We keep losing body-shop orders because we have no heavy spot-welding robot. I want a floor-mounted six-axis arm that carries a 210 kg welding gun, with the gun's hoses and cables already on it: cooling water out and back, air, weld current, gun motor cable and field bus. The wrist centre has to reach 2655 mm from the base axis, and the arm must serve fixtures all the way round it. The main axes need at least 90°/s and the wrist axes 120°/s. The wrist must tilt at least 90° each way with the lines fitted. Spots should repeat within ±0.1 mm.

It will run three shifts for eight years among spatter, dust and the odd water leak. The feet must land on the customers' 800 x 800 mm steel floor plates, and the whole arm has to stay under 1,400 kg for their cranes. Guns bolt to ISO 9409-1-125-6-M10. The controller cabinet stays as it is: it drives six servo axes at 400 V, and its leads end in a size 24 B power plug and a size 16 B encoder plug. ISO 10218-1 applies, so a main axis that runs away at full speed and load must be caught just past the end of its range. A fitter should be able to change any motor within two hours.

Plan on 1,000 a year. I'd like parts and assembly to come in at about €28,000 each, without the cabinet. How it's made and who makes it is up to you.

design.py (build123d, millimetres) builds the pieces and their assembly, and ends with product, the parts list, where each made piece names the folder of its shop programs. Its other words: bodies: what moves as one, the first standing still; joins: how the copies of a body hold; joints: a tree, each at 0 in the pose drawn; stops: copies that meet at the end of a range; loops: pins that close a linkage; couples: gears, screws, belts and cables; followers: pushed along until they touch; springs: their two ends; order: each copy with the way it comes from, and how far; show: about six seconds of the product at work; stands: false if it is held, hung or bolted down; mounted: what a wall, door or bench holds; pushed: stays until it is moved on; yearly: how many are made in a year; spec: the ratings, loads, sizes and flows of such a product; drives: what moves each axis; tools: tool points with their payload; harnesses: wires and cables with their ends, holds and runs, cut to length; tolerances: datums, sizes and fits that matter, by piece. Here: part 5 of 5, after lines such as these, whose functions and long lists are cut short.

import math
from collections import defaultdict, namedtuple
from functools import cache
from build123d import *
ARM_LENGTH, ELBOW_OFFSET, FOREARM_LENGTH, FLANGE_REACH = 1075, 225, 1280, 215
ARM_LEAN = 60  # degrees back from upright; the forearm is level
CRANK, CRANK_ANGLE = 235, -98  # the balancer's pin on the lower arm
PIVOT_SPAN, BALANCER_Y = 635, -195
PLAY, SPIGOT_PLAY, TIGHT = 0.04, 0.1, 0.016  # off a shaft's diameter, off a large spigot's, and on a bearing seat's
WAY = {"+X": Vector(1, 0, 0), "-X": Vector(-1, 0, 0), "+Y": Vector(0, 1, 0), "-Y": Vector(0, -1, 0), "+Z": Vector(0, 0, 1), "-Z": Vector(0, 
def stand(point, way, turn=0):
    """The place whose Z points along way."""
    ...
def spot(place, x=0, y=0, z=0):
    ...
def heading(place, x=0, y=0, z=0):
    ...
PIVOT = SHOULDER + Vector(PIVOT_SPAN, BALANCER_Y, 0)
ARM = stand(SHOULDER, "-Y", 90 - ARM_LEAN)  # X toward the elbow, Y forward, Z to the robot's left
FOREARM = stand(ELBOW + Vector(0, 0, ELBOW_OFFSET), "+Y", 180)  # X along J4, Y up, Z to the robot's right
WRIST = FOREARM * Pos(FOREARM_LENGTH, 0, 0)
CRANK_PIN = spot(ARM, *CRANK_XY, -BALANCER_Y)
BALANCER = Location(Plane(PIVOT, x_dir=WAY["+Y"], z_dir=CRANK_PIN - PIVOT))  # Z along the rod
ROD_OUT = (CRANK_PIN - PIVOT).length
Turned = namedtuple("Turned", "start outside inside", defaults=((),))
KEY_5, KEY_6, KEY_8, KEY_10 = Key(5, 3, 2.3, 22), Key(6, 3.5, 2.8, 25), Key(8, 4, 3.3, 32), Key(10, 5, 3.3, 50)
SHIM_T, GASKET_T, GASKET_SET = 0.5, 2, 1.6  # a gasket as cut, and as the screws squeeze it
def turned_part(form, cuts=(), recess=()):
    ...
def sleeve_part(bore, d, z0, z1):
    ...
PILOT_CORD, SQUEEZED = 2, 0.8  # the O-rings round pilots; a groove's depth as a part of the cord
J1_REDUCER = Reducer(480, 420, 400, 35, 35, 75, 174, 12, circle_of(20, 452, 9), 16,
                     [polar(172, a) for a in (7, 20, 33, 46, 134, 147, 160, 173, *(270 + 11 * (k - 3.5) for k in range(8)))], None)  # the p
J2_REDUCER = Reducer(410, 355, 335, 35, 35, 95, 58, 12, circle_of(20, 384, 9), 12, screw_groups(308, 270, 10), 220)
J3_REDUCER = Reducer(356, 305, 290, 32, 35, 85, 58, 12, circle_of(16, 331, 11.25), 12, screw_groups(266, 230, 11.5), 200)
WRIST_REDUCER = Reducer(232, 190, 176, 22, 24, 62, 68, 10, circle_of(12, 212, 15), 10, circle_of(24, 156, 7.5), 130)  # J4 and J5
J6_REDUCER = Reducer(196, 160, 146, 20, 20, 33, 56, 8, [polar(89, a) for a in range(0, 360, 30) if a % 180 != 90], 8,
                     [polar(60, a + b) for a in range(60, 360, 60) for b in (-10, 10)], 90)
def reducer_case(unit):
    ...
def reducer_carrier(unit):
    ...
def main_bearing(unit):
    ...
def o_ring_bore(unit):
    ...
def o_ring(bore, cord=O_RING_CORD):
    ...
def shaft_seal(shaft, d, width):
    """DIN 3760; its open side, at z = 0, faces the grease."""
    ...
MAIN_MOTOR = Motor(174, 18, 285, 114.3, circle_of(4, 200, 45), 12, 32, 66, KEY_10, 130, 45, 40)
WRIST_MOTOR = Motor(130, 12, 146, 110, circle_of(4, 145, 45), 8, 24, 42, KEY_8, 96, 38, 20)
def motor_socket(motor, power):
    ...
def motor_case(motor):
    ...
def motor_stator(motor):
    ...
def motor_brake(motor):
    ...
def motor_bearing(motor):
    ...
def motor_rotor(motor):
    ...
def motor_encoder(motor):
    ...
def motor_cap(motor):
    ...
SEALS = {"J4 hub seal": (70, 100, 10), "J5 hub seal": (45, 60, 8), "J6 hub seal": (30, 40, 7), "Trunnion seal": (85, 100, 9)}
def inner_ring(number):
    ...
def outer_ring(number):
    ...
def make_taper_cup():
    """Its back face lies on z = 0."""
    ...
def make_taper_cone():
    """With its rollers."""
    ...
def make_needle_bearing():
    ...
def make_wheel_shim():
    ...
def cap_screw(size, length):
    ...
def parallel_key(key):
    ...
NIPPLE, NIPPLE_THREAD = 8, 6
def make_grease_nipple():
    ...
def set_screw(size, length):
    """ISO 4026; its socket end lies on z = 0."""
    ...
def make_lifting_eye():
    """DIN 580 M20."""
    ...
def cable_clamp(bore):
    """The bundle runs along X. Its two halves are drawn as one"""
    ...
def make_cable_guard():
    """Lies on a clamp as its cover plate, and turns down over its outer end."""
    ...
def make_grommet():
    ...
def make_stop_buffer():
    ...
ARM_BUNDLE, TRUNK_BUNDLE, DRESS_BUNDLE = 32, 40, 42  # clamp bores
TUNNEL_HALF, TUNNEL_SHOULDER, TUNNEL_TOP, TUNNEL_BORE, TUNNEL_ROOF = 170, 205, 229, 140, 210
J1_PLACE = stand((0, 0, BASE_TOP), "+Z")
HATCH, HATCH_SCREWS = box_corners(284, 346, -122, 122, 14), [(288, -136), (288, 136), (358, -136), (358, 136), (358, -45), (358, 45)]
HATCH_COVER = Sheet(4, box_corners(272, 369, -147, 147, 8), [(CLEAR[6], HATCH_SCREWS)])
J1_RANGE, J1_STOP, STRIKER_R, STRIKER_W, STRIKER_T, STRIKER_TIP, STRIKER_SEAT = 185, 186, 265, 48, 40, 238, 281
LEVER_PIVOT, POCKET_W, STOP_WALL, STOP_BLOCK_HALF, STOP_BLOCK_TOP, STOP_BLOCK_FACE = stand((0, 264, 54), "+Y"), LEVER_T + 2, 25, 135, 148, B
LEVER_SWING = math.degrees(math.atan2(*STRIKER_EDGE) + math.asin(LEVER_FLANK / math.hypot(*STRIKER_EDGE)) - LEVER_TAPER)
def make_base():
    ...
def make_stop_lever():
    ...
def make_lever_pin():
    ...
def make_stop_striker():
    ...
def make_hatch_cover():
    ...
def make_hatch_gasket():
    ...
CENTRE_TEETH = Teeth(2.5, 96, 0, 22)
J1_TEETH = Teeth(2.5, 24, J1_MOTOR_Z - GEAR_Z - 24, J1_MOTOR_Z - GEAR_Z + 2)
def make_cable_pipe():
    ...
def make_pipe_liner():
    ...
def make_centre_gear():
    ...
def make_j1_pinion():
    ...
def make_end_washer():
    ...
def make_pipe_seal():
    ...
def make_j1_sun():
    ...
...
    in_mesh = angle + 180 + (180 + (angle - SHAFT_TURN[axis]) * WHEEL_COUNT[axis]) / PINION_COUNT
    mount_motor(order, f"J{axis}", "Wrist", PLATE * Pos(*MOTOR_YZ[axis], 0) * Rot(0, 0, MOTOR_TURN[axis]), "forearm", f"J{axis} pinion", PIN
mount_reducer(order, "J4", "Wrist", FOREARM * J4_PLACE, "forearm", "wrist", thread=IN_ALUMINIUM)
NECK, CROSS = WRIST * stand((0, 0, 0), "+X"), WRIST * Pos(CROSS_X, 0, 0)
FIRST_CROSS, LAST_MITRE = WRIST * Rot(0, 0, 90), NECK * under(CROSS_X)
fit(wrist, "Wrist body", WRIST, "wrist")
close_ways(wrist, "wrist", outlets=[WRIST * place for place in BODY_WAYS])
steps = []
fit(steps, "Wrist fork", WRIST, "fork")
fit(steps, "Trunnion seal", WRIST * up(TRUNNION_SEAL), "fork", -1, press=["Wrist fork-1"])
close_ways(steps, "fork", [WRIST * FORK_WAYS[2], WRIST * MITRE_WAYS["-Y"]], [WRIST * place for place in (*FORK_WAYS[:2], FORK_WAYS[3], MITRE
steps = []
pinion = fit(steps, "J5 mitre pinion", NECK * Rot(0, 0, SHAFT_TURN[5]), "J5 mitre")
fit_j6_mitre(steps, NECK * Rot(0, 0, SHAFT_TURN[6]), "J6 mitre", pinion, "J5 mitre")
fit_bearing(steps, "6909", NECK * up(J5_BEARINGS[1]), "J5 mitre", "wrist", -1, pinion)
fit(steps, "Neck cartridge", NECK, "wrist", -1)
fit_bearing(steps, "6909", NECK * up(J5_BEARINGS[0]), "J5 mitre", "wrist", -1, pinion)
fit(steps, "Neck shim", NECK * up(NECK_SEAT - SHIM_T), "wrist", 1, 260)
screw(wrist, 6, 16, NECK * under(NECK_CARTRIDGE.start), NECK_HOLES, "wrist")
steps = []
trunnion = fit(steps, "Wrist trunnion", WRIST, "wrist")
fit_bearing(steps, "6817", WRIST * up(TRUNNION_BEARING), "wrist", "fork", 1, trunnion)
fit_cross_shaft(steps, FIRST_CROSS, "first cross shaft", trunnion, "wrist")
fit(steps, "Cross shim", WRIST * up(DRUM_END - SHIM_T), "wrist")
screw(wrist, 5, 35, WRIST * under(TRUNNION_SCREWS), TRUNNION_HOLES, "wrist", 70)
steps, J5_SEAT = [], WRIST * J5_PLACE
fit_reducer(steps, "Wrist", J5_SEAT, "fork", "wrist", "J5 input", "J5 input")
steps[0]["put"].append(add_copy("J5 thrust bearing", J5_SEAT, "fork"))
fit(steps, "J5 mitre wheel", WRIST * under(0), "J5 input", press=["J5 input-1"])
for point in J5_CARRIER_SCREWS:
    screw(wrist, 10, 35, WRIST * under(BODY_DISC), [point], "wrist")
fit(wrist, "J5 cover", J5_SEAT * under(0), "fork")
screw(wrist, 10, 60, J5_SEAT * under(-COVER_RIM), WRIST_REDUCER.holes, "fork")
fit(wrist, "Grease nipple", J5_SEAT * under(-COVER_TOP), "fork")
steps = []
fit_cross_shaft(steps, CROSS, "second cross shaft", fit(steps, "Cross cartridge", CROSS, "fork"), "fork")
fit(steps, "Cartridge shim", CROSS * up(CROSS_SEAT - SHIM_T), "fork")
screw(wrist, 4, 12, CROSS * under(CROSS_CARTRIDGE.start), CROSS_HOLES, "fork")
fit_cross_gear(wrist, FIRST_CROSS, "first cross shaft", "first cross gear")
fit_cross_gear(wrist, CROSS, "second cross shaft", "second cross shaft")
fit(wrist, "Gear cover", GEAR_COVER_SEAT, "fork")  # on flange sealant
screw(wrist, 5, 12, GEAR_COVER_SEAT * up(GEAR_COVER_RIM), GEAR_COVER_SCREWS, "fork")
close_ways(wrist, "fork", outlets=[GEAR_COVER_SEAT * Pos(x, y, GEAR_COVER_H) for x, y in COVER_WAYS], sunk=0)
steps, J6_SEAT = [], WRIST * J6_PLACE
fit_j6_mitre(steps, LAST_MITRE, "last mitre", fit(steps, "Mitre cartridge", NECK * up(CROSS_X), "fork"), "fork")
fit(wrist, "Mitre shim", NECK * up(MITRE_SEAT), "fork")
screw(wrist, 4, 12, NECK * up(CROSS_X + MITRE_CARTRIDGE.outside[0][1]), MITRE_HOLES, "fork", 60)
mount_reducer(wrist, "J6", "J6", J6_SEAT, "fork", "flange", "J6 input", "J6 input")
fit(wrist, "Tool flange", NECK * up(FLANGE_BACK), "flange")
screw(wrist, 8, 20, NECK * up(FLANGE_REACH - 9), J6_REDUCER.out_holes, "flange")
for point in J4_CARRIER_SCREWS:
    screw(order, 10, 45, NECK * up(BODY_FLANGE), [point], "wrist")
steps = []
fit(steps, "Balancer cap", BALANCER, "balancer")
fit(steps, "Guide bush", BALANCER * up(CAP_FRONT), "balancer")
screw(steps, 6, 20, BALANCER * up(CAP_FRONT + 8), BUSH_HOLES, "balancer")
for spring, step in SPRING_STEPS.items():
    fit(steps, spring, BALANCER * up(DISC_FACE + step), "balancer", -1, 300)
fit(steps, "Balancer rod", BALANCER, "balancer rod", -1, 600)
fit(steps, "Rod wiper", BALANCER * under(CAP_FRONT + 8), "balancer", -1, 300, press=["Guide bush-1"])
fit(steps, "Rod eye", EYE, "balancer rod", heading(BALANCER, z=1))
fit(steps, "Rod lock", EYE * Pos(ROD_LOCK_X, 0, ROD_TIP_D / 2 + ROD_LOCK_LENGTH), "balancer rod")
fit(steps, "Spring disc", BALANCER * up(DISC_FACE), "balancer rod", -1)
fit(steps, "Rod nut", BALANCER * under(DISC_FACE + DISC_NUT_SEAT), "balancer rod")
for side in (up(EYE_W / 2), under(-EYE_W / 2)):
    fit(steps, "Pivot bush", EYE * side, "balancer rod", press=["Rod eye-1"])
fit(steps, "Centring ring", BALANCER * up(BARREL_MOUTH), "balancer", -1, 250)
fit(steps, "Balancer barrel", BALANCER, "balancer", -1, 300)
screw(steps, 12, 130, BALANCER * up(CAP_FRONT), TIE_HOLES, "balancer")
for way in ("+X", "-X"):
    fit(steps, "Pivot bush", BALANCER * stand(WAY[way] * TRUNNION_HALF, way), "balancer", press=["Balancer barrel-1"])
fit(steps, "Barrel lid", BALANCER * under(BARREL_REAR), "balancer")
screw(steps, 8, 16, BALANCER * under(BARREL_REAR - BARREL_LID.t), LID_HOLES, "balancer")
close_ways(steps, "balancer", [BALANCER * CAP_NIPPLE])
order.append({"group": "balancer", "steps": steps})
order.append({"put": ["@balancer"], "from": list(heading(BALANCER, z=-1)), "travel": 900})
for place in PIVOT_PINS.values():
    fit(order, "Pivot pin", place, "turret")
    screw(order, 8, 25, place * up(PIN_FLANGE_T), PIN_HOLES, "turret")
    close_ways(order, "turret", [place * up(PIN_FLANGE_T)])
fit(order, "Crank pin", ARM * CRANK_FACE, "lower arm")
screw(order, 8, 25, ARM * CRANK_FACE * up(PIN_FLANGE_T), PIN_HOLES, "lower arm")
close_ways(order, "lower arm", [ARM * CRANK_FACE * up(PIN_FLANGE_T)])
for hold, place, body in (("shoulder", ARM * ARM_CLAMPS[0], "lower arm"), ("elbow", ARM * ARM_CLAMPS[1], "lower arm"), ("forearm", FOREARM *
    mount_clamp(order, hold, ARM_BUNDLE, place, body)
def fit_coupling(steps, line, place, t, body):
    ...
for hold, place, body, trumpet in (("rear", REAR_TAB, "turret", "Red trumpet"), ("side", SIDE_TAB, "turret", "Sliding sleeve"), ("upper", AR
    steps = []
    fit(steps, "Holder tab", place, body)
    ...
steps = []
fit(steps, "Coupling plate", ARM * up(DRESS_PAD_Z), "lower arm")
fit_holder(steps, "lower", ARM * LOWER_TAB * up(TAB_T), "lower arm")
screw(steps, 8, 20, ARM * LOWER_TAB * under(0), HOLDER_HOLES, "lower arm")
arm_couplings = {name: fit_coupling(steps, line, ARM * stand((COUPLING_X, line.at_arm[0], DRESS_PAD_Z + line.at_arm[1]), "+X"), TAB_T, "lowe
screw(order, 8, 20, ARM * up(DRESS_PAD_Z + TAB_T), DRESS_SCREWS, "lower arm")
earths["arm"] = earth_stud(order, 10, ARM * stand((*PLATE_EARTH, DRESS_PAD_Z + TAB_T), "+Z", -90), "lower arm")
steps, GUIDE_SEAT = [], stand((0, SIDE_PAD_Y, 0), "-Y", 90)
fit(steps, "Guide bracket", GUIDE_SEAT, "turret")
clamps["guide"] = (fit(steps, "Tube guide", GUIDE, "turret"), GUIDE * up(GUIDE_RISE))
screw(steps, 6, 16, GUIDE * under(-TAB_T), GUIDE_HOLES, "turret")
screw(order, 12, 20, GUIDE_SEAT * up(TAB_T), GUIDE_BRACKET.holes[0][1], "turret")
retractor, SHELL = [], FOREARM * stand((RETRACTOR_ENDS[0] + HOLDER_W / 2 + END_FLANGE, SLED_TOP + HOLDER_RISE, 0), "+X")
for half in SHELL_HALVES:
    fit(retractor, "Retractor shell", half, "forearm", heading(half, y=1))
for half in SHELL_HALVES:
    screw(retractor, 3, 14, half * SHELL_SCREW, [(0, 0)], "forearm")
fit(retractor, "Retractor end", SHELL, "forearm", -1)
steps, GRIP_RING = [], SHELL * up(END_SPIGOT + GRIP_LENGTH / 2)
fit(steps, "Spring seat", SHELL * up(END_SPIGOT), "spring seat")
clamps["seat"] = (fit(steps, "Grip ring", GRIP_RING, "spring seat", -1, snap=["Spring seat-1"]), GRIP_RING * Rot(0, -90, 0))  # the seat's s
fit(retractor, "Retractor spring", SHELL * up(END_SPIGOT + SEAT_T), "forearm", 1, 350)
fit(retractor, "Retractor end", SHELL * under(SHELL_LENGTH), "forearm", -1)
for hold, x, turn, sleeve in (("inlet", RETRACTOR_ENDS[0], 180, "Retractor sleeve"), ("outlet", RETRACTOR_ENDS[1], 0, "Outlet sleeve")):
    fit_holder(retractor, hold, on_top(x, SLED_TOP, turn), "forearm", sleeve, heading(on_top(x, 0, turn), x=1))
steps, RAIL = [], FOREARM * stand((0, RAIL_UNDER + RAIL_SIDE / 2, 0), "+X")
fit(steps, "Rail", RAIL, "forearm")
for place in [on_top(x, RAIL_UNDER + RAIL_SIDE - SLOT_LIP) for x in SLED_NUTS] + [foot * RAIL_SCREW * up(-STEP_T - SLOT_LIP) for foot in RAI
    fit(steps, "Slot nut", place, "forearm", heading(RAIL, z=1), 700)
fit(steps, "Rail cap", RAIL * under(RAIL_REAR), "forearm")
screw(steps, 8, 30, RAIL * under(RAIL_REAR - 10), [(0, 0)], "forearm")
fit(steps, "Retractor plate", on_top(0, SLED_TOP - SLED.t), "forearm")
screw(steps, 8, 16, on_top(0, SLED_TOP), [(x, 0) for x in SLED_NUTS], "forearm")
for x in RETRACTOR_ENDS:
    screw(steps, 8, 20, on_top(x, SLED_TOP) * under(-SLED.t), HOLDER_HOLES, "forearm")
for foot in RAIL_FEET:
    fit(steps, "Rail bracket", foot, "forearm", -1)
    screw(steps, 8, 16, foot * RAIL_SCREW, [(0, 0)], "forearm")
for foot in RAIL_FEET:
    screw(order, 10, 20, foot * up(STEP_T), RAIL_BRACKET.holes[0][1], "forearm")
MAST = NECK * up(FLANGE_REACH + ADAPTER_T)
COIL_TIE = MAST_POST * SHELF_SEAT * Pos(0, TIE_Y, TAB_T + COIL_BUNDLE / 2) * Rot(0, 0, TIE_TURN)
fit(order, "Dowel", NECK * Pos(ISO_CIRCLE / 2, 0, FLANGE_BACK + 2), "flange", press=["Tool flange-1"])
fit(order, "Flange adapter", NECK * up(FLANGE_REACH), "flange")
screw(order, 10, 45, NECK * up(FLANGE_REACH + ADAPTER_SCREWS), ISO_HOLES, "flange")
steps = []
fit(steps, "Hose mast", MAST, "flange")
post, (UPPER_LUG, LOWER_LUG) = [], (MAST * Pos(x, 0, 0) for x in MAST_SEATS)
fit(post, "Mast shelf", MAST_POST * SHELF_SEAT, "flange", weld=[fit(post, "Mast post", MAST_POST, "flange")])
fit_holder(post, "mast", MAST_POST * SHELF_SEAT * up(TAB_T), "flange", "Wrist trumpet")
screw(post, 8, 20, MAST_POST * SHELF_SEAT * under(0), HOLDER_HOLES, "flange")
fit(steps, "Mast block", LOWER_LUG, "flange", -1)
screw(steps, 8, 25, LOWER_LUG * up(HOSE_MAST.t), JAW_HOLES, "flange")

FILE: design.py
fit(steps, "Mast block", UPPER_LUG, "flange", -1)
fit(steps, "Mast jaw", UPPER_LUG * up(MAST_POST_Z), "flange")
fit_group(steps, "mast post", post, heading(MAST, z=1), 150)
fit(steps, "Mast jaw", UPPER_LUG * under(MAST_POST_Z), "flange", -1)
screw(steps, 8, 80, UPPER_LUG * up(MAST_POST_Z + JAW_GAP / 2 + JAW_T), JAW_HOLES, "flange")
fit_group(order, "hose mast", steps, heading(NECK, z=1), 150)
screw(order, 8, 25, MAST * up(HOSE_MAST.t), MAST_HOLES, "flange")
fit(order, "Tool plug", TOOL_PLUG, "flange", -1)
OUTLET = clamps["outlet"][1]
ring, socket = clamps["outlet"][0], OUTLET * stand((0, 0, 0), "+X") * OUTLET_MOUTH
for k, (down, left) in enumerate(LINK_HEADINGS, 1):
    place = Pos(spot(socket) - spot(OUTLET)) * OUTLET * Rot(0, 0, left) * Rot(0, 90 + down, 0)
    ring = fit(order, "Protector ring" if k < len(LINK_HEADINGS) else "End ring", place, "forearm", heading(socket, z=1), 60, snap=[ring])
    socket = place * up(LINK_PITCH)

# ---------------------------------------------------------------- the panels close the box over the harnesses
for name, place in reversed(PANELS.items()):
    steps, face = [], place * up(PANEL_T)
    fit(steps, name, place, "base")
    if name == "Socket panel":
        for piece, socket in SOCKETS.items():
            fit(steps, piece, face * Pos(0, socket.row, 0), "base")
            screw(steps, 4, 8, face * Pos(0, socket.row, 4), socket.holes, "base")
    if name == "Media panel":
        base_couplings = {name: fit_coupling(steps, line, face * Pos(*line.at_base, 0), PANEL_T, "base") for name, line in DRESS_LINES.items()}
        earths["panel"] = earth_stud(steps, 10, place * Pos(*PANEL_EARTH, 0) * under(0) * Rot(0, 0, 90), "base")
    if name == "Battery panel":
        fit(steps, "Battery case", face, "base")
        screw(steps, 4, 8, face * up(4), BATTERY_HOLES, "base")
        bring(steps, [add_copy("Cell", face * Pos(x, y, BATTERY_BACK + 3), "base") for x, y in CELLS], WAY["+X"], 80)
        fit(steps, "Battery cap", face, "base")
        screw(steps, 4, 16, face * up(BATTERY_MOUTH + 8), CAP_SCREWS, "base")
    fit(order, "Panel gasket", place * up(-GASKET_T), "base")
    fit_group(order, name.lower(), steps, WAY["+X"], 100)
    screw(order, 6, 12, face, PANEL_SCREWS, "base")
fit(order, "Hatch gasket", up(TUNNEL_TOP), "base", WAY["+Y"], 330)
fit(order, "Hatch cover", up(TUNNEL_TOP + GASKET_SET), "base", WAY["+Y"], 330)
screw(order, 6, 16, up(TUNNEL_TOP + GASKET_SET + HATCH_COVER.t), HATCH_SCREWS, "base")


# ================================================================ motion
def hinge(name, on, moves, place, travel=None):
    """A hinge about the place's Z."""
    return {"name": name, "type": "hinge", "on": on, "moves": moves, "at": list(spot(place)), "axis": list(heading(place, z=1))} | ({"range": travel} if travel else {})


def splined_pair(first, second, place, r, z):
    """A spline that carries a shaft's turn across a joint, so that the later wrist motors turn with J4 and J5."""
    return {"between": [first, second], "at": list(spot(place, r, 0, z)), "axis": list(heading(place, z=1))}


def geared(follows, drive, ratio, pair, unit=False):
    return {"follows": follows, "drive": drive, "ratio": ratio, "between": pair} | ({"unit": True} if unit else {})


J2_RANGE = (-60, 76)  # from upright, forward positive
J3_RANGE = (-77, 180)  # between the two arms, from square. With J2 this gives the rated 312 degrees against the horizon, -132 to +180.
ROD_STROKE = ROD_OUT - (PIVOT_SPAN - CRANK)
joints = [
    hinge("J1", "base", "turret", J1_PLACE, [-J1_RANGE, J1_RANGE]),
    hinge("J2", "turret", "lower arm", J2_PLACE, [a + ARM_LEAN for a in J2_RANGE]),
    hinge("J3", "lower arm", "forearm", FOREARM * J3_PLACE * under(0), [a + ARM_LEAN for a in J3_RANGE]),
    hinge("J4", "forearm", "wrist", FOREARM * J4_PLACE, [-360, 360]),
    hinge("J5", "wrist", "fork", J5_SEAT * under(20), [-125, 125]),
    hinge("J6", "fork", "flange", J6_SEAT, [-360, 360]),
    hinge("centre gear", "turret", "centre gear", J1_PLACE),
    *(hinge(f"{axis} rotor", "turret" if axis in ("J1", "J2") else "forearm", f"{axis} rotor", place) for axis, (_, place, _, _) in motors.items()),
    *(hinge(f"J{axis} shaft", "forearm", f"J{axis} shaft", ALONG * up(z)) for axis, z in ((4, -46), (5, -86), (6, -146))),
    hinge("J5 mitre", "wrist", "J5 mitre", NECK * up(-72)),
    hinge("J5 input", "wrist", "J5 input", J5_SEAT),
    hinge("J6 mitre", "wrist", "J6 mitre", NECK * up(-40)),
    hinge("first cross shaft", "wrist", "first cross shaft", WRIST * up(-54)),
    hinge("first cross gear", "fork", "first cross gear", WRIST * up(CROSS_SPLINE_Z)),  # its shaft carries it; its turn is counted against the fork, as its mate's is
    hinge("second cross shaft", "fork", "second cross shaft", CROSS * up(-54)),
    hinge("last mitre", "fork", "last mitre", NECK * up(MITRE_SEAT + 11)),
    hinge("J6 input", "flange", "J6 input", J6_SEAT),
    hinge("stop lever", "base", "stop lever", LEVER_PIVOT, [-2 * LEVER_SWING, 0]),
    hinge("balancer", "turret", "balancer", stand(PIVOT, "+Y"), [-1, 45]),
    hinge("balancer rod", "balancer", "balancer rod", BALANCER * up(CAP_FLOOR), [-math.ceil(ROD_STROKE), 0]) | {"type": "slide"},
    hinge("retractor", "forearm", "spring seat", SHELL * up(END_SPIGOT), [0, RETRACTOR_STROKE]) | {"type": "slide"}]
# J3 has its whole range with the lower arm upright, J5 with the hose mast turned aside, J4 and J6 with the dress tube drawn out of its retractor.
FIRST = {"J3": {"J2": ARM_LEAN}, "J4": {"retractor": RETRACTOR_STROKE}, "J5": {"J6": -90}, "J6": {"retractor": RETRACTOR_STROKE}}
for joint in joints[:6]:
    joint["after"] = {axis: 0 for axis in motors if axis != joint["name"]} | FIRST.get(joint["name"], {})
loops = [{"between": ["balancer rod", "lower arm"], "at": list(CRANK_PIN), "axis": [0, 1, 0]},
         splined_pair("J5 mitre", "J5 shaft", SHAFT_PLACE[5], SHAFTS[5].d / 2, SHAFTS[5].end - KEY_INSET),
         splined_pair("last mitre", "J6 input", NECK, J6_SPLINE / 2, MITRE_SEAT + 9),
         splined_pair("first cross gear", "first cross shaft", FIRST_CROSS, CROSS_D / 2, CROSS_SPLINE_Z),
         splined_pair("J6 mitre", "J6 shaft", SHAFT_PLACE[6], SHAFTS[6].d / 2, SHAFTS[6].end - KEY_INSET)]
couples = [
    geared("centre gear", "J1", 45, ["J1 sun-1", "J1 reducer carrier-1"], True),
    geared("J1 rotor", "centre gear", CENTRE_TEETH.count / J1_TEETH.count, ["J1 pinion-1", "Centre gear-1"]),
    geared("J2 rotor", "J2", 210, ["J2 input gear-1", "J2 reducer carrier-1"], True),
    geared("J3 rotor", "J3", 205, ["J3 input gear-1", "J3 reducer carrier-1"], True),
    geared("J4 shaft", "J4", 61, ["J4 sun-1", "Wrist reducer carrier-1"], True),
    geared("J5 input", "J5", 60, ["J5 input-1", "J5 thrust bearing-1"], True),
    geared("J5 mitre", "J5 input", -1, ["J5 mitre pinion-1", "J5 mitre wheel-1"]),
    geared("J6 input", "J6", 40, ["J6 input-1", "J6 reducer carrier-1"], True),
    geared("second cross shaft", "last mitre", 1, ["Cross shaft-2", "J6 mitre-2"]),
    geared("first cross gear", "second cross shaft", -1, ["Cross gear-1", "Cross gear-2"]),
    geared("J6 mitre", "first cross shaft", -1, ["J6 mitre-1", "Cross shaft-1"]),
    *(geared(f"J{axis} rotor", f"J{axis} shaft", -WHEEL_COUNT[axis] / PINION_COUNT, [f"J{axis} pinion-1", f"J{axis} wheel-1"]) for axis in (4, 5, 6))]
# rated and peak N m at the joint (the lesser of motor x ratio x 0.8 and the reducer's rating), and degrees a second.
# Weight less balancer is greatest on J2 at 30 degrees forward: 5900 N m with the payload on the tool face, 6670 with it at the wrist's rated moment.
RATINGS = {"J1": (4400, 11000, 120), "J2": (6700, 17000, 105), "J3": (4900, 12000, 110), "J4": (1360, 3400, 140), "J5": (1360, 3400, 140), "J6": (735, 1800, 220)}
drives = [{"joint": axis, "by": list(motors[axis][2:]), "rated": rated, "peak": peak, "speed": speed, "brake": True} | {"J5": {"with": "J4"}, "J6": {"with": "J5"}}.get(axis, {})
          for axis, (rated, peak, speed) in RATINGS.items()]


# ================================================================ wiring
# The controller stands in a cabinet of its own and plugs into the two panel sockets; its two-channel stop circuit
# (pendant, panel, fence) opens the amplifier's contactors and the brake supply, so that the springs close all brakes.
#   rail               source                       to                      by
#   U V W, 3 x 400 V   six-axis amplifier           J1 and J3, 18 A rms     Panel socket, eight 40 A contacts with PE, 4 mm2, M40
#                                                   J2, 24 A rms            Panel socket, four 40 A contacts with PE, 6 mm2, M40
#                                                   J4 to J6, 7 A rms       Panel socket, twelve 16 A contacts with PE, 1.5 mm2, M17
#   PE                 cabinet's earth bar          base, box, six motors   Panel socket's frame, earth screw; a core of each motor's cable
#   BK, 90 V DC        brake output                 six brakes, 0.4 A each  twelve 16 A contacts, a 1 mm2 pair in each motor's cable
#   +5V, 1.5 A         amplifier's encoder supply   six encoders            Encoder socket, encoder board, a 0.5 mm2 pair in each encoder's cable, M12
#   +6V, under 1 mA    four D cells in the base     their turn counters     encoder board (fuse, diode), the same cables
#   REQ, XREQ          serial pair of each encoder  amplifier's inputs      the same cables, twisted and screened
#   screens            motor cables: clamped to the socket's screen bar and the plugs' shells; encoder cables: a pin at each end, and the board's four feet
#   weld current, gun motor, field bus, water and air: from the cell, by the media panel and the dress pack, to the tool plug
#   WELD PE            weld timer's earth, 25 mm2   base, media panel, arm  16 mm2 leads, each on a screw of its own
# J1 twists its lines by 290 degrees a metre on the upright stretch; all of them are bought rated for 360.
# At 1.65 N m per ampere, holding the rated load takes up to 19 A on J2 and 16 A on J3, their rated torques 24 and 18 A, and speeding up 55 A for half a second.
def holds(*names):
    return {name: {"by": clamps[name][0], "at": list(spot(clamps[name][1])), "along": list(heading(clamps[name][1], x=1))} for name in names}


def plug(copy, by, place, **more):
    """An end that comes out along the place's Z."""
    return {"on": copy, "by": by, "at": list(spot(place)), "out": list(heading(place, z=1)), "row": list(heading(place, x=1)), **more}


def led(place, *points):
    return [list(spot(place, *p)) for p in points]


def panel_plug(name, amps):
    return plug(f"{name}-1", "heavy-duty", PANELS["Socket panel"] * Pos(0, SOCKETS[name].row, PANEL_T) * under(SOCKET_BACK), amps=amps, keyed="coding pins")


POWER_CORES = [("U", "red"), ("V", "white"), ("W", "black"), ("PE", "green-yellow"), ("BK+", "brown 1 mm2"), ("BK-", "blue 1 mm2")]
# The contacts for these cores, as marked on the M40 insert (3 + PE + 2) and the M17 insert (6 + PE). PE is the leading contact, bonded to the shell.
POWER_CONTACTS = {"M40": ("U", "V", "W", "PE", "+", "-"), "M17": ("1", "2", "6", "PE", "4", "5")}
POWER_LINES = {"J1": ("6x4 PTFE", 13, 18), "J2": ("6x6 PTFE", 14.5, 24), "J3": ("6x4 PTFE", 13, 18)} | dict.fromkeys(("J4", "J5", "J6"), ("6x1.5", 9.5, 7))  # cores, diameter, amps
TORSION = ", for torsion of 360 deg/m each way"
SCREEN = ("SCREEN", "grey", 0)  # the drain wire
SUPPLY_PAIR = [("+5V", "red 0.5 mm2"), ("GND", "black 0.5 mm2")]  # thicker than the signal cores, so that the wrist's encoders get their 4.75 V
ENCODER_CORES = [*((net, colour, 0.25) for net, colour in SUPPLY_PAIR), ("REQ{}", "white", 0.02), ("XREQ{}", "brown", 0.02), ("+6V", "yellow", 0.001), ("GND", "blue", 0.001), SCREEN]
CONTROLLER_CORES = [(net.format(axis), colour, amps) for axis in range(1, 7) for net, colour, amps in ENCODER_CORES[2:4]] + 2 * [(net, colour, 0.75) for net, colour in SUPPLY_PAIR] + [SCREEN]
LARGE_PINS, SMALL_PINS, FRAME_PIN = iter(range(1, 13)), iter(range(13, 37)), 37  # of the power socket; its end is listed with the large pins' rating
motor_ends, motor_cables = {"power": panel_plug("Panel socket", 40) | {"after": "@socket panel"}}, []
motor_ends["earth"] = {"on": earth_screw, "by": "ring M6", "at": list(spot(EARTH)), "out": [0, 1, 0], "row": [1, 0, 0]}
for k, (axis, (motor, place, case, _)) in enumerate(motors.items()):
    (kind, d, amps), (by, pins) = POWER_LINES[axis], ("M40", LARGE_PINS) if motor is MAIN_MOTOR else ("M17", SMALL_PINS)
    for end, power in ((f"{axis} motor", True), (f"{axis} encoder", False)):
        motor_ends[end] = plug(case, by if power else "M12 8", place * Pos(*motor_socket(motor, power)) * under(0), keyed="marked by axis, and by length", fitted_in_place=True)
    motor_ends[f"{axis} board"] = {"board": "Encoder board-1", "ref": axis, "keyed": "marked by axis"}
    motor_cables += [{"kind": f"{kind} screened robot cable{TORSION}", "d": d, "from": "power", "to": f"{axis} motor",
                      "cores": [[net if net == "PE" else f"{axis} {net}", str(next(pins if n <= 4 else SMALL_PINS)), POWER_CONTACTS[by][n - 1], colour, amps if n <= 3 else 0.4]
                                for n, (net, colour) in enumerate(POWER_CORES, 1)]},
                     {"kind": f"7x0.25 screened twisted-pair robot cable{TORSION}", "d": 6.1, "from": f"{axis} board", "to": f"{axis} encoder",
                      "cores": [[net.format(k + 1), str(n), str(n), colour, amps] for n, (net, colour, amps) in enumerate(ENCODER_CORES, 1)]}]
SLEEVE, LOWER_TUBE, TUBE = "grey sleeve", "dark purple conduit 48", "dark purple conduit 42"
WRIST_BRANCHES = {"J4": (290, 310, [[900, -130, 1570], [965, -95, 1555]]), "J5": (370, 400, [[915, -130, 1530], [950, -175, 1430]]), "J6": (345, 380, [[915, -75, 1525], [955, -36, 1430]])}
arm_harness = {
    "name": "Arm", "after": clamps["forearm"][0], "ends": motor_ends, "cables": motor_cables, "wires": [["PE", f"power.{FRAME_PIN}", "earth.1", "6 mm2 flex green-yellow"]],
    "holds": holds("base", "spine", "table", "shoulder", "elbow", "forearm") | {"board": {"at": [440, -150, 108], "along": [0, 1, 0]}, "wrist motors": {"at": [820, -88, 1552], "along": [1, 0, 0]}},
    "runs": [{"via": ["power", 110, "base"], "cover": "ties"},
             ["power", 140, [366, -100, 78], [380, -122, 112], "earth"],
             *([f"{axis} board", length, "board"] for axis, length in zip(motors, (110, 100, 92, 92, 100, 110))),
             {"via": ["board", 185, [410, -92, 108], "base"], "cover": "ties"},
             {"via": ["base", 975, [200, -62, 88], [80, -42, 62], [-10, -26, 150], [-18, -20, 350], [-36, 14, 470], "spine"], "cover": SLEEVE},
             *(["spine", length, [-55, 50, 820], [-100, y - 15, 770], f"J1 {end}"] for end, y, length in (("motor", 165, 520), ("encoder", 135, 490))),
             *(["spine", length, [-60, 60, 835], [-130, 190, z + 70], [-195, 165, z], f"J2 {end}"] for end, z, length in (("motor", 690, 485), ("encoder", 655, 495))),
             {"via": ["spine", 1040, [-98, 24, 825], [-152, 26, 760], [-150, 30, 480], [-152, -30, 402], [-110, -160, 380], [-78, -260, 402], [-76, -325, 440], [-104, -370, 465], "table"], "cover": SLEEVE},
             {"via": ["table", 485, [-232, -360, 510], [-290, -325, 570], [-275, -335, 665], [-200, -370, 715], "shoulder"], "cover": SLEEVE},
             {"via": ["shoulder", 740, *led(ARM, (290, 0, 366), (370, 20, 330), (530, 80, 275), (700, 140, 322), (790, 166, 358)), "elbow"], "cover": SLEEVE},
             {"via": ["elbow", 680, [443, -376, 1212], [533, -382, 1200], [598, -405, 1250], [548, -407, 1317], [493, -374, 1372], [458, -320, 1425], [440, -255, 1462], "forearm"], "cover": SLEEVE},
             {"via": ["forearm", 410, [510, -150, 1512], [580, -128, 1524], [680, -100, 1555], [770, -88, 1552], "wrist motors"], "cover": SLEEVE},
             *(["forearm", length, [x - 195, -100, 1552], [x - 180, 20, 1560], [x - 140, 135, 1490], [x - 20, 145, 1330], [x, 115, z], f"J3 {end}"]
               for end, x, z, length in (("motor", 724, 1240, 830), ("encoder", 744, 1215, 900))),
             *(["wrist motors", length, *points, f"{axis} {end}"] for axis, (*lengths, points) in WRIST_BRANCHES.items() for end, length in zip(("motor", "encoder"), lengths))]}
encoder_lead = {
    "name": "Encoder lead", "after": "@socket panel", "ends": {"board": {"board": "Encoder board-1", "ref": "J7"}, "socket": panel_plug("Encoder socket", 10)},
    "runs": [{"via": ["board", 645, [455, -235, 185], [440, -150, 200], [410, -40, 194], [345, -10, 180], [335, -65, 152], "socket"], "cover": "braid"}],
    "cables": [{"kind": "17x0.25 screened twisted-pair cable", "d": 8, "from": "board", "to": "socket",
                "cores": [[net, str(n), str(n), colour, amps] for n, (net, colour, amps) in enumerate(CONTROLLER_CORES, 1)]}]}
battery_lead = {
    "name": "Battery lead", "after": "Encoder board-1",
    "ends": {"board": {"board": "Encoder board-1", "ref": "J8"}, "cells": plug("Battery case-1", "solder", PANELS["Battery panel"] * under(PANEL_T + BATTERY_BACK), pitch=12)},
    "runs": [{"via": ["board", 810, [420, -285, 120], *([LEAD_HOLE[0], y, LEAD_HOLE[1]] for y in (-240, *WET_BAY, 200)), "cells"], "cover": "twisted"}],
    "wires": [["BAT", "cells.1", "board.1", "AWG22 red", 0.01], ["GND", "cells.2", "board.2", "AWG22 black", 0.01]]}


WELD_CORES = [("WELD U", "black", 60), ("WELD V", "brown", 60), ("WELD PE", "green-yellow", 0)]
BOND = "16 mm2 flex green-yellow"
PLUGGED, MOULDED = {"gun": "M23", "bus": "M12 8", "weld": "heavy-duty"}, dict.fromkeys(("gun", "bus", "weld"), "mould")


def line_end(line, copy, place, kinds=PLUGGED):
    return plug(copy, kinds.get(line, "fitting"), place, pitch=10, fitted_in_place=kinds is PLUGGED) | ({"amps": 135, "keyed": "coding pins"} if kinds.get(line) == "heavy-duty" else {})


def coupling_ends(prefix, couplings, side):
    return {f"{prefix} {line}": line_end(line, copy, place * (up(length) if side > 0 else under(-length))) for line, (copy, place, length) in couplings.items()}


UPPER_LINES = DRESS_LINES | {name: DRESS_LINES[name]._replace(kind=f"{colour} PU hose 12x8", d=12) for name, colour in (("return", "red"), ("water", "green"), ("air", "blue"))}


def dress_lines(lines, start, end, grade=""):
    return {"cables": [{"kind": line.kind + grade, "d": line.d, "from": f"{start} {name}", "to": f"{end} {name}"} for name, line in lines.items() if line.d],
            "wires": [[net, f"{start} weld.{pin}", f"{end} weld.{pin}", f"{DRESS_LINES['weld'].kind} {colour}{grade}", amps] for pin, (net, colour, amps) in enumerate(WELD_CORES, 1)]}


lower_dress = dress_lines(DRESS_LINES, "base", "arm", TORSION) | {
    "name": "Lower dress pack", "after": "@media panel", "ends": coupling_ends("base", base_couplings, -1) | coupling_ends("arm", arm_couplings, -1),
    "holds": holds("dress base", "dress spine", "rear", "lower"),
    "runs": [*([f"base {line}", length, "dress base"] for line, length in zip(DRESS_LINES, (166, 160, 168, 114, 140, 71))),
             ["dress base", 985, [200, 62, 88], [90, 40, 56], [14, 20, 160], [16, 18, 350], [36, 24, 500], "dress spine"],  # loose and greased, so that each line twists by itself
             {"via": ["dress spine", 455, [75, 32, 830], [150, 80, 800], [185, 115, 665], "rear"], "cover": "sleeve"},
             # the tube slides in the guide and the side holder, so that the loop behind the turret feeds the bend at J2
             {"via": ["rear", 1745, [385, 88, 510], [438, 0, 461], [467, -200, 385], [370, -400, 450], *(list(spot(clamps[name][1])) for name in ("guide", "side")),
                      [-205, -484, 548], [-292, -470, 645], [-268, -445, 757], "lower"], "cover": LOWER_TUBE},
             *(["lower", length, f"arm {line}"] for line, length in zip(DRESS_LINES, (380, 365, 355, 295, 319, 277))),
             ["base weld", 115, "base earth"], ["arm weld", 140, "arm earth"]]}
for end, stud in (("base", "weld"), ("arm", "arm")):  # from the second earth terminal of each plug's frame
    lower_dress["ends"][f"{end} earth"] = earths[stud]
    lower_dress["wires"].append(["WELD PE", f"{end} weld.4", f"{end} earth.1", BOND])
panel_strap = {"name": "Panel strap", "after": "@media panel", "ends": {"panel": earths["panel"], "base": earths["strap"]},
               "runs": [["panel", 230, [440, 16, 130], [380, 14, 110], "base"]], "wires": [["WELD PE", "panel.1", "base.1", BOND]]}
upper_dress = dress_lines(UPPER_LINES, "arm", "tool") | {
    "name": "Upper dress pack",
    "ends": coupling_ends("arm", arm_couplings, 1) | {f"tool {line}": line_end(line, "Tool plug-1", TOOL_PLUG * Pos(*point, 0), MOULDED) for line, point in zip(DRESS_LINES, PLUG_INLETS)},
    "holds": holds("upper", "seat", "mast") | {"coil": {"tie": "Mast shelf-1", "at": list(spot(COIL_TIE)), "along": list(heading(COIL_TIE, x=-1))},
                                               "fan": {"at": [-1110, -40, 1650], "along": [-0.9, 0.3, -0.35], "body": "flange"}},
    "runs": [*([f"arm {line}", length, "upper"] for line, length in zip(DRESS_LINES, (320, 300, 290, 230, 259, 218))),
             {"via": ["upper", 1470, [682, -440, 1240], [850, -380, 1310], [903, -280, 1425], [870, -185, 1550], [705, -60, 1714], [560, -10, 1765], [420, 0, 1774], "seat"], "cover": TUBE},
             # the wrist's loop is led high and wide, and sags into place by its weight
             {"via": ["seat", 1770, list(spot(OUTLET)), [-45, 5, 1757], [-185, -95, 1740], [-255, -300, 1715], [-315, -390, 1575], [-440, -315, 1433], [-615, -256, 1445],
                      [-714, -108, 1510], [-788, 0, 1622], "mast"], "cover": TUBE},
             {"via": ["mast", 815, [-1068, 0, 1680], [-1114, -20, 1570], [-968, -130, 1432], [-830, -160, 1560], "coil", 190, "fan"], "cover": "ties"},
             *(["fan", length, f"tool {line}"] for line, length in zip(DRESS_LINES, (160, 168, 153, 165, 155, 162)))]}
harnesses = [arm_harness, encoder_lead, battery_lead, lower_dress, panel_strap, upper_dress]

if __name__ == "__main__":
    def placed(piece, shape):
        return [place * shape for place in places[piece]]

    assembly = Compound(children=[
        *placed("Base", make_base()),  # Base
        *placed("Cable clamp 40", cable_clamp(TRUNK_BUNDLE)),  # Cable clamp 40
        *placed("Cable clamp 42", cable_clamp(DRESS_BUNDLE)),  # Cable clamp 42
        *placed("Lifting eye", make_lifting_eye()),  # Lifting eye
        *placed("Grease nipple", make_grease_nipple()),  # Grease nipple
        *placed("Box shell", make_box_shell()),  # Box shell
        *placed("Box end", make_box_end()),  # Box end
        *placed("Box frame", make_box_frame()),  # Box frame
        *placed("Box partition", make_box_partition()),  # Box partition
        *placed("Lead grommet", make_lead_grommet()),  # Lead grommet
        *placed("Box side plate", make_box_side_plate()),  # Box side plate
        *placed("Panel gasket", make_panel_gasket()),  # Panel gasket
        *placed("Board spacer", sleeve_part(3.2, 6, 0, BOARD_LIFT)),  # Board spacer
        *placed("Encoder board", make_encoder_board()),  # Encoder board
        *placed("Cable pipe", make_cable_pipe()),  # Cable pipe
        *placed("Pipe liner", make_pipe_liner()),  # Pipe liner
        *placed("Stop lever", make_stop_lever()),  # Stop lever
        *placed("Lever pin", make_lever_pin()),  # Lever pin
        *placed("Stop striker", make_stop_striker()),  # Stop striker
        *placed("Hatch gasket", make_hatch_gasket()),  # Hatch gasket
        *placed("Hatch cover", make_hatch_cover()),  # Hatch cover
        *placed("Pilot O-ring 110", o_ring(WRIST_MOTOR.pilot, PILOT_CORD)),  # Pilot O-ring 110
        *placed("J1 reducer case", reducer_case(J1_REDUCER)),  # J1 reducer case
        *placed("J1 reducer carrier", reducer_carrier(J1_REDUCER)),  # J1 reducer carrier
        *placed("J1 main bearing", main_bearing(J1_REDUCER)),  # J1 main bearing
        *placed("J1 sun", make_j1_sun()),  # J1 sun
        *placed("J1 O-ring", o_ring(o_ring_bore(J1_REDUCER))),  # J1 O-ring
        *placed("Centre gear", make_centre_gear()),  # Centre gear
        *placed("Turret", make_turret()),  # Turret
        *placed("Pipe seal", make_pipe_seal()),  # Pipe seal
        *placed("Grease plug", set_screw(NIPPLE, NIPPLE)),  # Grease plug
        *placed("Cable clamp 32", cable_clamp(ARM_BUNDLE)),  # Cable clamp 32
        *placed("Clamp plate", make_clamp_plate()),  # Clamp plate
        *placed("Cable guard", make_cable_guard()),  # Cable guard
        *placed("Main motor rotor", motor_rotor(MAIN_MOTOR)),  # Main motor rotor
        *placed("Main motor case", motor_case(MAIN_MOTOR)),  # Main motor case
        *placed("Main motor stator", motor_stator(MAIN_MOTOR)),  # Main motor stator
        *placed("Main motor brake", motor_brake(MAIN_MOTOR)),  # Main motor brake
        *placed("Main motor encoder", motor_encoder(MAIN_MOTOR)),  # Main motor encoder
        *placed("Main motor cap", motor_cap(MAIN_MOTOR)),  # Main motor cap
        *placed("Main motor bearing", motor_bearing(MAIN_MOTOR)),  # Main motor bearing
        *placed("J1 pinion", make_j1_pinion()),  # J1 pinion
        *placed("End washer", make_end_washer()),  # End washer
        *placed("Pilot O-ring 114", o_ring(round(MAIN_MOTOR.pilot), PILOT_CORD)),  # Pilot O-ring 114
        *placed("J2 reducer case", reducer_case(J2_REDUCER)),  # J2 reducer case
        *placed("J2 reducer carrier", reducer_carrier(J2_REDUCER)),  # J2 reducer carrier
        *placed("J2 main bearing", main_bearing(J2_REDUCER)),  # J2 main bearing
        *placed("J2 O-ring", o_ring(o_ring_bore(J2_REDUCER))),  # J2 O-ring
        *placed("J2 face O-ring", o_ring(J2_REDUCER.face_seal)),  # J2 face O-ring
        *placed("J2 input gear", input_gear(J2_REDUCER)),  # J2 input gear
        *placed("Lower arm", make_lower_arm()),  # Lower arm
        *placed("Stop post", make_stop_post()),  # Stop post
        *placed("Post dowel", turned_part(Turned(0, [(16 + TIGHT, 40)]))),  # Post dowel
        *placed("Stop buffer", make_stop_buffer()),  # Stop buffer
        *placed("Forearm", make_forearm()),  # Forearm
        *placed("J3 reducer case", reducer_case(J3_REDUCER)),  # J3 reducer case
        *placed("J3 reducer carrier", reducer_carrier(J3_REDUCER)),  # J3 reducer carrier
        *placed("J3 main bearing", main_bearing(J3_REDUCER)),  # J3 main bearing
        *placed("J3 O-ring", o_ring(o_ring_bore(J3_REDUCER))),  # J3 O-ring
        *placed("J3 face O-ring", o_ring(J3_REDUCER.face_seal)),  # J3 face O-ring
        *placed("J4 seal", make_j4_seal()),  # J4 seal
        *placed("J3 input gear", input_gear(J3_REDUCER)),  # J3 input gear
        *placed("J4 shaft", make_j4_shaft()),  # J4 shaft
        *placed("Key 6x25", parallel_key(KEY_6)),  # Key 6x25
        *placed("J4 wheel", make_j4_wheel()),  # J4 wheel
        *placed("Bearing 6014 inner", inner_ring("6014")),  # Bearing 6014 inner
        *placed("Bearing 6014 outer", outer_ring("6014")),  # Bearing 6014 outer
        *placed("J4 sun", make_j4_sun()),  # J4 sun
        *placed("J5 shaft", make_j5_shaft()),  # J5 shaft
        *placed("Steady bush", make_steady_bush()),  # Steady bush
        *placed("J5 wheel", make_j5_wheel()),  # J5 wheel
        *placed("Bearing 6909 inner", inner_ring("6909")),  # Bearing 6909 inner
        *placed("Bearing 6909 outer", outer_ring("6909")),  # Bearing 6909 outer
        *placed("J6 shaft", make_j6_shaft()),  # J6 shaft
        *placed("Key 5x22", parallel_key(KEY_5)),  # Key 5x22
        *placed("J6 wheel", make_j6_wheel()),  # J6 wheel
        *placed("Bearing 6906 inner", inner_ring("6906")),  # Bearing 6906 inner
        *placed("Bearing 6906 outer", outer_ring("6906")),  # Bearing 6906 outer
        *placed("Dowel", turned_part(Turned(0, [(10, 30)]))),  # Dowel
        *placed("Motor plate", make_motor_plate()),  # Motor plate
        *placed("Wheel shim", make_wheel_shim()),  # Wheel shim
        *placed("J4 hub seal", shaft_seal(*SEALS["J4 hub seal"])),  # J4 hub seal
        *placed("J5 hub seal", shaft_seal(*SEALS["J5 hub seal"])),  # J5 hub seal
        *placed("J6 hub seal", shaft_seal(*SEALS["J6 hub seal"])),  # J6 hub seal
        *placed("Trunnion seal", shaft_seal(*SEALS["Trunnion seal"])),  # Trunnion seal
        *placed("Grommet", make_grommet()),  # Grommet
        *placed("Wrist motor rotor", motor_rotor(WRIST_MOTOR)),  # Wrist motor rotor
        *placed("Wrist motor case", motor_case(WRIST_MOTOR)),  # Wrist motor case
        *placed("Wrist motor stator", motor_stator(WRIST_MOTOR)),  # Wrist motor stator
        *placed("Wrist motor brake", motor_brake(WRIST_MOTOR)),  # Wrist motor brake
        *placed("Wrist motor encoder", motor_encoder(WRIST_MOTOR)),  # Wrist motor encoder
        *placed("Wrist motor cap", motor_cap(WRIST_MOTOR)),  # Wrist motor cap
        *placed("Wrist motor bearing", motor_bearing(WRIST_MOTOR)),  # Wrist motor bearing
        *placed("J4 pinion", make_j4_pinion()),  # J4 pinion
        *placed("J5 pinion", make_j5_pinion()),  # J5 pinion
        *placed("J6 pinion", make_j6_pinion()),  # J6 pinion
        *placed("Wrist reducer case", reducer_case(WRIST_REDUCER)),  # Wrist reducer case
        *placed("Wrist reducer carrier", reducer_carrier(WRIST_REDUCER)),  # Wrist reducer carrier
        *placed("Wrist main bearing", main_bearing(WRIST_REDUCER)),  # Wrist main bearing
        *placed("Wrist O-ring", o_ring(o_ring_bore(WRIST_REDUCER))),  # Wrist O-ring
        *placed("Wrist face O-ring", o_ring(WRIST_REDUCER.face_seal)),  # Wrist face O-ring
        *placed("Wrist body", make_wrist_body()),  # Wrist body
        *placed("Wrist fork", make_wrist_fork()),  # Wrist fork
        *placed("Cross shaft", make_cross_shaft()),  # Cross shaft
        *placed("Bearing 6817 inner", inner_ring("6817")),  # Bearing 6817 inner
        *placed("Bearing 6817 outer", outer_ring("6817")),  # Bearing 6817 outer
        *placed("J5 mitre pinion", make_j5_mitre_pinion()),  # J5 mitre pinion
        *placed("Bearing 6905 inner", inner_ring("6905")),  # Bearing 6905 inner
        *placed("Bearing 6905 outer", outer_ring("6905")),  # Bearing 6905 outer
        *placed("J6 mitre", make_j6_mitre()),  # J6 mitre
        *placed("Neck cartridge", make_neck_cartridge()),  # Neck cartridge
        *placed("J5 input", make_j5_input()),  # J5 input
        *placed("J5 thrust bearing", make_j5_thrust_bearing()),  # J5 thrust bearing
        *placed("J5 mitre wheel", make_j5_mitre_wheel()),  # J5 mitre wheel
        *placed("J5 cover", make_j5_cover()),  # J5 cover
        *placed("Cross gear", make_cross_gear()),  # Cross gear
        *placed("Cross spacer", make_cross_spacer()),  # Cross spacer
        *placed("Cross cartridge", make_cross_cartridge()),  # Cross cartridge
        *placed("Cross washer", make_cross_washer()),  # Cross washer
        *placed("Gear cover", make_gear_cover()),  # Gear cover
        *placed("Mitre cartridge", make_mitre_cartridge()),  # Mitre cartridge
        *placed("Wrist trunnion", make_wrist_trunnion()),  # Wrist trunnion
        *placed("Taper cup", make_taper_cup()),  # Taper cup
        *placed("Taper cone", make_taper_cone()),  # Taper cone
        *placed("Needle bearing", make_needle_bearing()),  # Needle bearing
        *placed("Mitre spacer", make_mitre_spacer()),  # Mitre spacer
        *placed("Neck shim", make_neck_shim()),  # Neck shim
        *placed("Cross shim", make_cross_shim()),  # Cross shim
        *placed("Cartridge shim", make_cartridge_shim()),  # Cartridge shim
        *placed("Mitre shim", make_mitre_shim()),  # Mitre shim
        *placed("J6 reducer case", reducer_case(J6_REDUCER)),  # J6 reducer case
        *placed("J6 reducer carrier", reducer_carrier(J6_REDUCER)),  # J6 reducer carrier
        *placed("J6 main bearing", main_bearing(J6_REDUCER)),  # J6 main bearing
        *placed("J6 input", make_j6_input()),  # J6 input
        *placed("J6 O-ring", o_ring(o_ring_bore(J6_REDUCER))),  # J6 O-ring
        *placed("J6 face O-ring", o_ring(J6_REDUCER.face_seal)),  # J6 face O-ring
        *placed("Tool flange", make_tool_flange()),  # Tool flange
        *placed("Balancer cap", make_balancer_cap()),  # Balancer cap
        *placed("Guide bush", make_guide_bush()),  # Guide bush
        *placed("Outer spring", make_outer_spring()),  # Outer spring
        *placed("Inner spring", make_inner_spring()),  # Inner spring
        *placed("Balancer rod", make_balancer_rod()),  # Balancer rod
        *placed("Rod eye", make_rod_eye()),  # Rod eye
        *placed("Rod lock", set_screw(ROD_LOCK, ROD_LOCK_LENGTH)),  # Rod lock
        *placed("Rod wiper", make_rod_wiper()),  # Rod wiper
        *placed("Spring disc", make_spring_disc()),  # Spring disc
        *placed("Rod nut", make_rod_nut()),  # Rod nut
        *placed("Pivot bush", make_pivot_bush()),  # Pivot bush
        *placed("Centring ring", make_centring_ring()),  # Centring ring
        *placed("Balancer barrel", make_balancer_barrel()),  # Balancer barrel
        *placed("Barrel lid", make_barrel_lid()),  # Barrel lid
        *placed("Pivot pin", make_pivot_pin()),  # Pivot pin
        *placed("Crank pin", make_crank_pin()),  # Crank pin
        *placed("Holder tab", make_holder_tab()),  # Holder tab
        *placed("Tube holder", make_tube_holder()),  # Tube holder
        *placed("Red trumpet", make_trumpet()),  # Red trumpet
        *placed("Sliding sleeve", make_sliding_sleeve()),  # Sliding sleeve
        *placed("Coupling plate", make_coupling_plate()),  # Coupling plate
        *placed("Hose coupling", coupling("Hose coupling")),  # Hose coupling
        *placed("Bulkhead nut M20", bulkhead_nut("Hose coupling")),  # Bulkhead nut M20
        *placed("Cable coupling", coupling("Cable coupling")),  # Cable coupling
        *placed("Bulkhead nut M16", bulkhead_nut("Cable coupling")),  # Bulkhead nut M16
        *placed("Gun coupling", coupling("Gun coupling")),  # Gun coupling
        *placed("Bulkhead nut M25", bulkhead_nut("Gun coupling")),  # Bulkhead nut M25
        *placed("Weld coupling", coupling("Weld coupling")),  # Weld coupling
        *placed("Bulkhead nut M32", bulkhead_nut("Weld coupling")),  # Bulkhead nut M32
        *placed("Guide bracket", make_guide_bracket()),  # Guide bracket
        *placed("Tube guide", make_tube_guide()),  # Tube guide
        *placed("Retractor shell", make_retractor_shell()),  # Retractor shell
        *placed("Retractor end", make_retractor_end()),  # Retractor end
        *placed("Spring seat", make_spring_seat()),  # Spring seat
        *placed("Grip ring", make_grip_ring()),  # Grip ring
        *placed("Retractor spring", make_retractor_spring()),  # Retractor spring
        *placed("Retractor sleeve", make_sliding_sleeve()),  # Retractor sleeve
        *placed("Rail", make_rail()),  # Rail
        *placed("Slot nut", make_slot_nut()),  # Slot nut
        *placed("Rail cap", make_rail_cap()),  # Rail cap
        *placed("Retractor plate", make_retractor_plate()),  # Retractor plate
        *placed("Rail bracket", make_rail_bracket()),  # Rail bracket
        *placed("Flange adapter", make_flange_adapter()),  # Flange adapter
        *placed("Hose mast", make_hose_mast()),  # Hose mast
        *placed("Tool plug", make_tool_plug()),  # Tool plug
        *placed("Mast block", make_mast_block()),  # Mast block
        *placed("Mast jaw", make_mast_jaw()),  # Mast jaw
        *placed("Mast post", make_mast_post()),  # Mast post
        *placed("Mast shelf", make_mast_shelf()),  # Mast shelf
        *placed("Wrist trumpet", make_wrist_trumpet()),  # Wrist trumpet
        *placed("Upper trumpet", make_trumpet(TUBE_D)),  # Upper trumpet
        *placed("Outlet sleeve", make_outlet_sleeve()),  # Outlet sleeve
        *placed("Protector ring", make_protector_ring()),  # Protector ring
        *placed("End ring", make_end_ring()),  # End ring
        *placed("Battery panel", make_battery_panel()),  # Battery panel
        *placed("Battery case", make_battery_case()),  # Battery case
        *placed("Cell", make_cell()),  # Cell
        *placed("Battery cap", make_battery_cap()),  # Battery cap
        *placed("Media panel", make_media_panel()),  # Media panel
        *placed("Socket panel", make_socket_panel()),  # Socket panel
        *placed("Panel socket", panel_socket(SOCKETS["Panel socket"])),  # Panel socket
        *placed("Encoder socket", panel_socket(SOCKETS["Encoder socket"])),  # Encoder socket
        *placed("Blank panel", make_blank_panel()),  # Blank panel
        *placed("Screw M3x14", cap_screw(3, 14)),  # Screw M3x14
        *placed("Screw M4x8", cap_screw(4, 8)),  # Screw M4x8
        *placed("Screw M4x12", cap_screw(4, 12)),  # Screw M4x12
        *placed("Screw M4x16", cap_screw(4, 16)),  # Screw M4x16
        *placed("Screw M5x12", cap_screw(5, 12)),  # Screw M5x12
        *placed("Screw M5x16", cap_screw(5, 16)),  # Screw M5x16
        *placed("Screw M5x35", cap_screw(5, 35)),  # Screw M5x35
        *placed("Screw M6x12", cap_screw(6, 12)),  # Screw M6x12
        *placed("Screw M6x16", cap_screw(6, 16)),  # Screw M6x16
        *placed("Screw M6x20", cap_screw(6, 20)),  # Screw M6x20
        *placed("Screw M6x65", cap_screw(6, 65)),  # Screw M6x65
        *placed("Screw M6x70", cap_screw(6, 70)),  # Screw M6x70
        *placed("Screw M8x10", cap_screw(8, 10)),  # Screw M8x10
        *placed("Screw M8x12", cap_screw(8, 12)),  # Screw M8x12
        *placed("Screw M8x16", cap_screw(8, 16)),  # Screw M8x16
        *placed("Screw M8x20", cap_screw(8, 20)),  # Screw M8x20
        *placed("Screw M8x25", cap_screw(8, 25)),  # Screw M8x25
        *placed("Screw M8x30", cap_screw(8, 30)),  # Screw M8x30
        *placed("Screw M8x35", cap_screw(8, 35)),  # Screw M8x35
        *placed("Screw M8x50", cap_screw(8, 50)),  # Screw M8x50
        *placed("Screw M8x65", cap_screw(8, 65)),  # Screw M8x65
        *placed("Screw M8x70", cap_screw(8, 70)),  # Screw M8x70
        *placed("Screw M8x80", cap_screw(8, 80)),  # Screw M8x80
        *placed("Screw M10x20", cap_screw(10, 20)),  # Screw M10x20
        *placed("Screw M10x35", cap_screw(10, 35)),  # Screw M10x35
        *placed("Screw M10x45", cap_screw(10, 45)),  # Screw M10x45
        *placed("Screw M10x50", cap_screw(10, 50)),  # Screw M10x50
        *placed("Screw M10x60", cap_screw(10, 60)),  # Screw M10x60
        *placed("Screw M12x20", cap_screw(12, 20)),  # Screw M12x20
        *placed("Screw M12x35", cap_screw(12, 35)),  # Screw M12x35
        *placed("Screw M12x50", cap_screw(12, 50)),  # Screw M12x50

        *placed("Screw M12x55", cap_screw(12, 55)),  # Screw M12x55
        *placed("Screw M12x65", cap_screw(12, 65)),  # Screw M12x65
        *placed("Screw M12x130", cap_screw(12, 130)),  # Screw M12x130
        *placed("Screw M16x40", cap_screw(16, 40)),  # Screw M16x40
        *placed("Screw M16x50", cap_screw(16, 50)),  # Screw M16x50
        *placed("Screw M16x60", cap_screw(16, 60)),  # Screw M16x60
    ])

product = {
    "name": "Six-axis industrial robot, 210 kg, with dress pack",
    "yearly": 1000,
    "pieces": pieces,
    "bodies": bodies,
    "joins": joins,
    "joints": joints,
    "loops": loops,
    "couples": couples,
    "drives": drives,
    "stops": [{"joint": "retractor", "at": 0, "between": ["Spring seat-1", "Retractor end-1"]},
              {"joint": "retractor", "at": RETRACTOR_STROKE, "between": ["Spring seat-1", "Retractor end-2"]},
              *({"joint": "stop lever", "at": angle, "between": ["Stop lever-1", "Base-1"]} for angle in (-2 * LEVER_SWING, 0))],
    "followers": [{"joint": "stop lever", "between": ["Stop lever-1", "Stop striker-1"], "pushed": True}],
    "springs": [*({"copy": f"{name}-1", "from": ["balancer rod", list(spot(BALANCER, z=DISC_FACE + step))], "to": ["balancer", list(spot(BALANCER, z=OUTER_SEAT + step))]}
                  for name, step in SPRING_STEPS.items()),
                {"copy": "Retractor spring-1", "from": ["spring seat", list(spot(SHELL, z=END_SPIGOT + SEAT_T))], "to": ["forearm", list(spot(SHELL, z=SPRING_FLOOR))]}],
    "harnesses": harnesses,
    # The motor plate's dowel holes are reamed with the forearm; the flange's and the adapter's are placed from their spigots.
    "tolerances": {"together": [["Motor plate", "Forearm"]],
                   "Tool flange": {"features": [{"at": [ISO_CIRCLE / 2, 0, FLANGE_T / 2], "size": "H7", "position": 0.03}]},
                   "Flange adapter": {"features": [{"at": [ISO_CIRCLE / 2, 0, 8], "position": 0.03}]}},
    "tools": [{"on": "Flange adapter-1", "at": list(spot(WRIST, FLANGE_REACH + TOOL_FACE)), "payload_kg": 210}],
    "order": order,
    "show": [{"move": {"J2": 55, "J3": 60}, "seconds": 1.2},
             {"move": {"J1": 40, "J2": 95, "J3": 85, "J4": 25, "J5": -60, "J6": -40, "retractor": 60}, "seconds": 1.4},
             {"move": {"J1": -35, "J2": 75, "J3": 95, "J4": -50, "J5": 35, "J6": 80, "retractor": 0}, "seconds": 1.8},
             {"move": {"J1": 0, "J2": 0, "J3": 0, "J4": 0, "J5": 0, "J6": 0}, "seconds": 1.8}],
    "stands": False,
    "mounted": ["Base-1"],
    "spec": {"grams": 1090000 + 50000,
             "loads": [{"on": "Flange adapter-1", "newtons": 2060, "way": [0, 0, -1], "at": list(spot(WRIST, FLANGE_REACH + TOOL_FACE))}],
             "mates": [["Tool flange-1", "PCD 125"], ["Flange adapter-1", "PCD 125"]]},
}
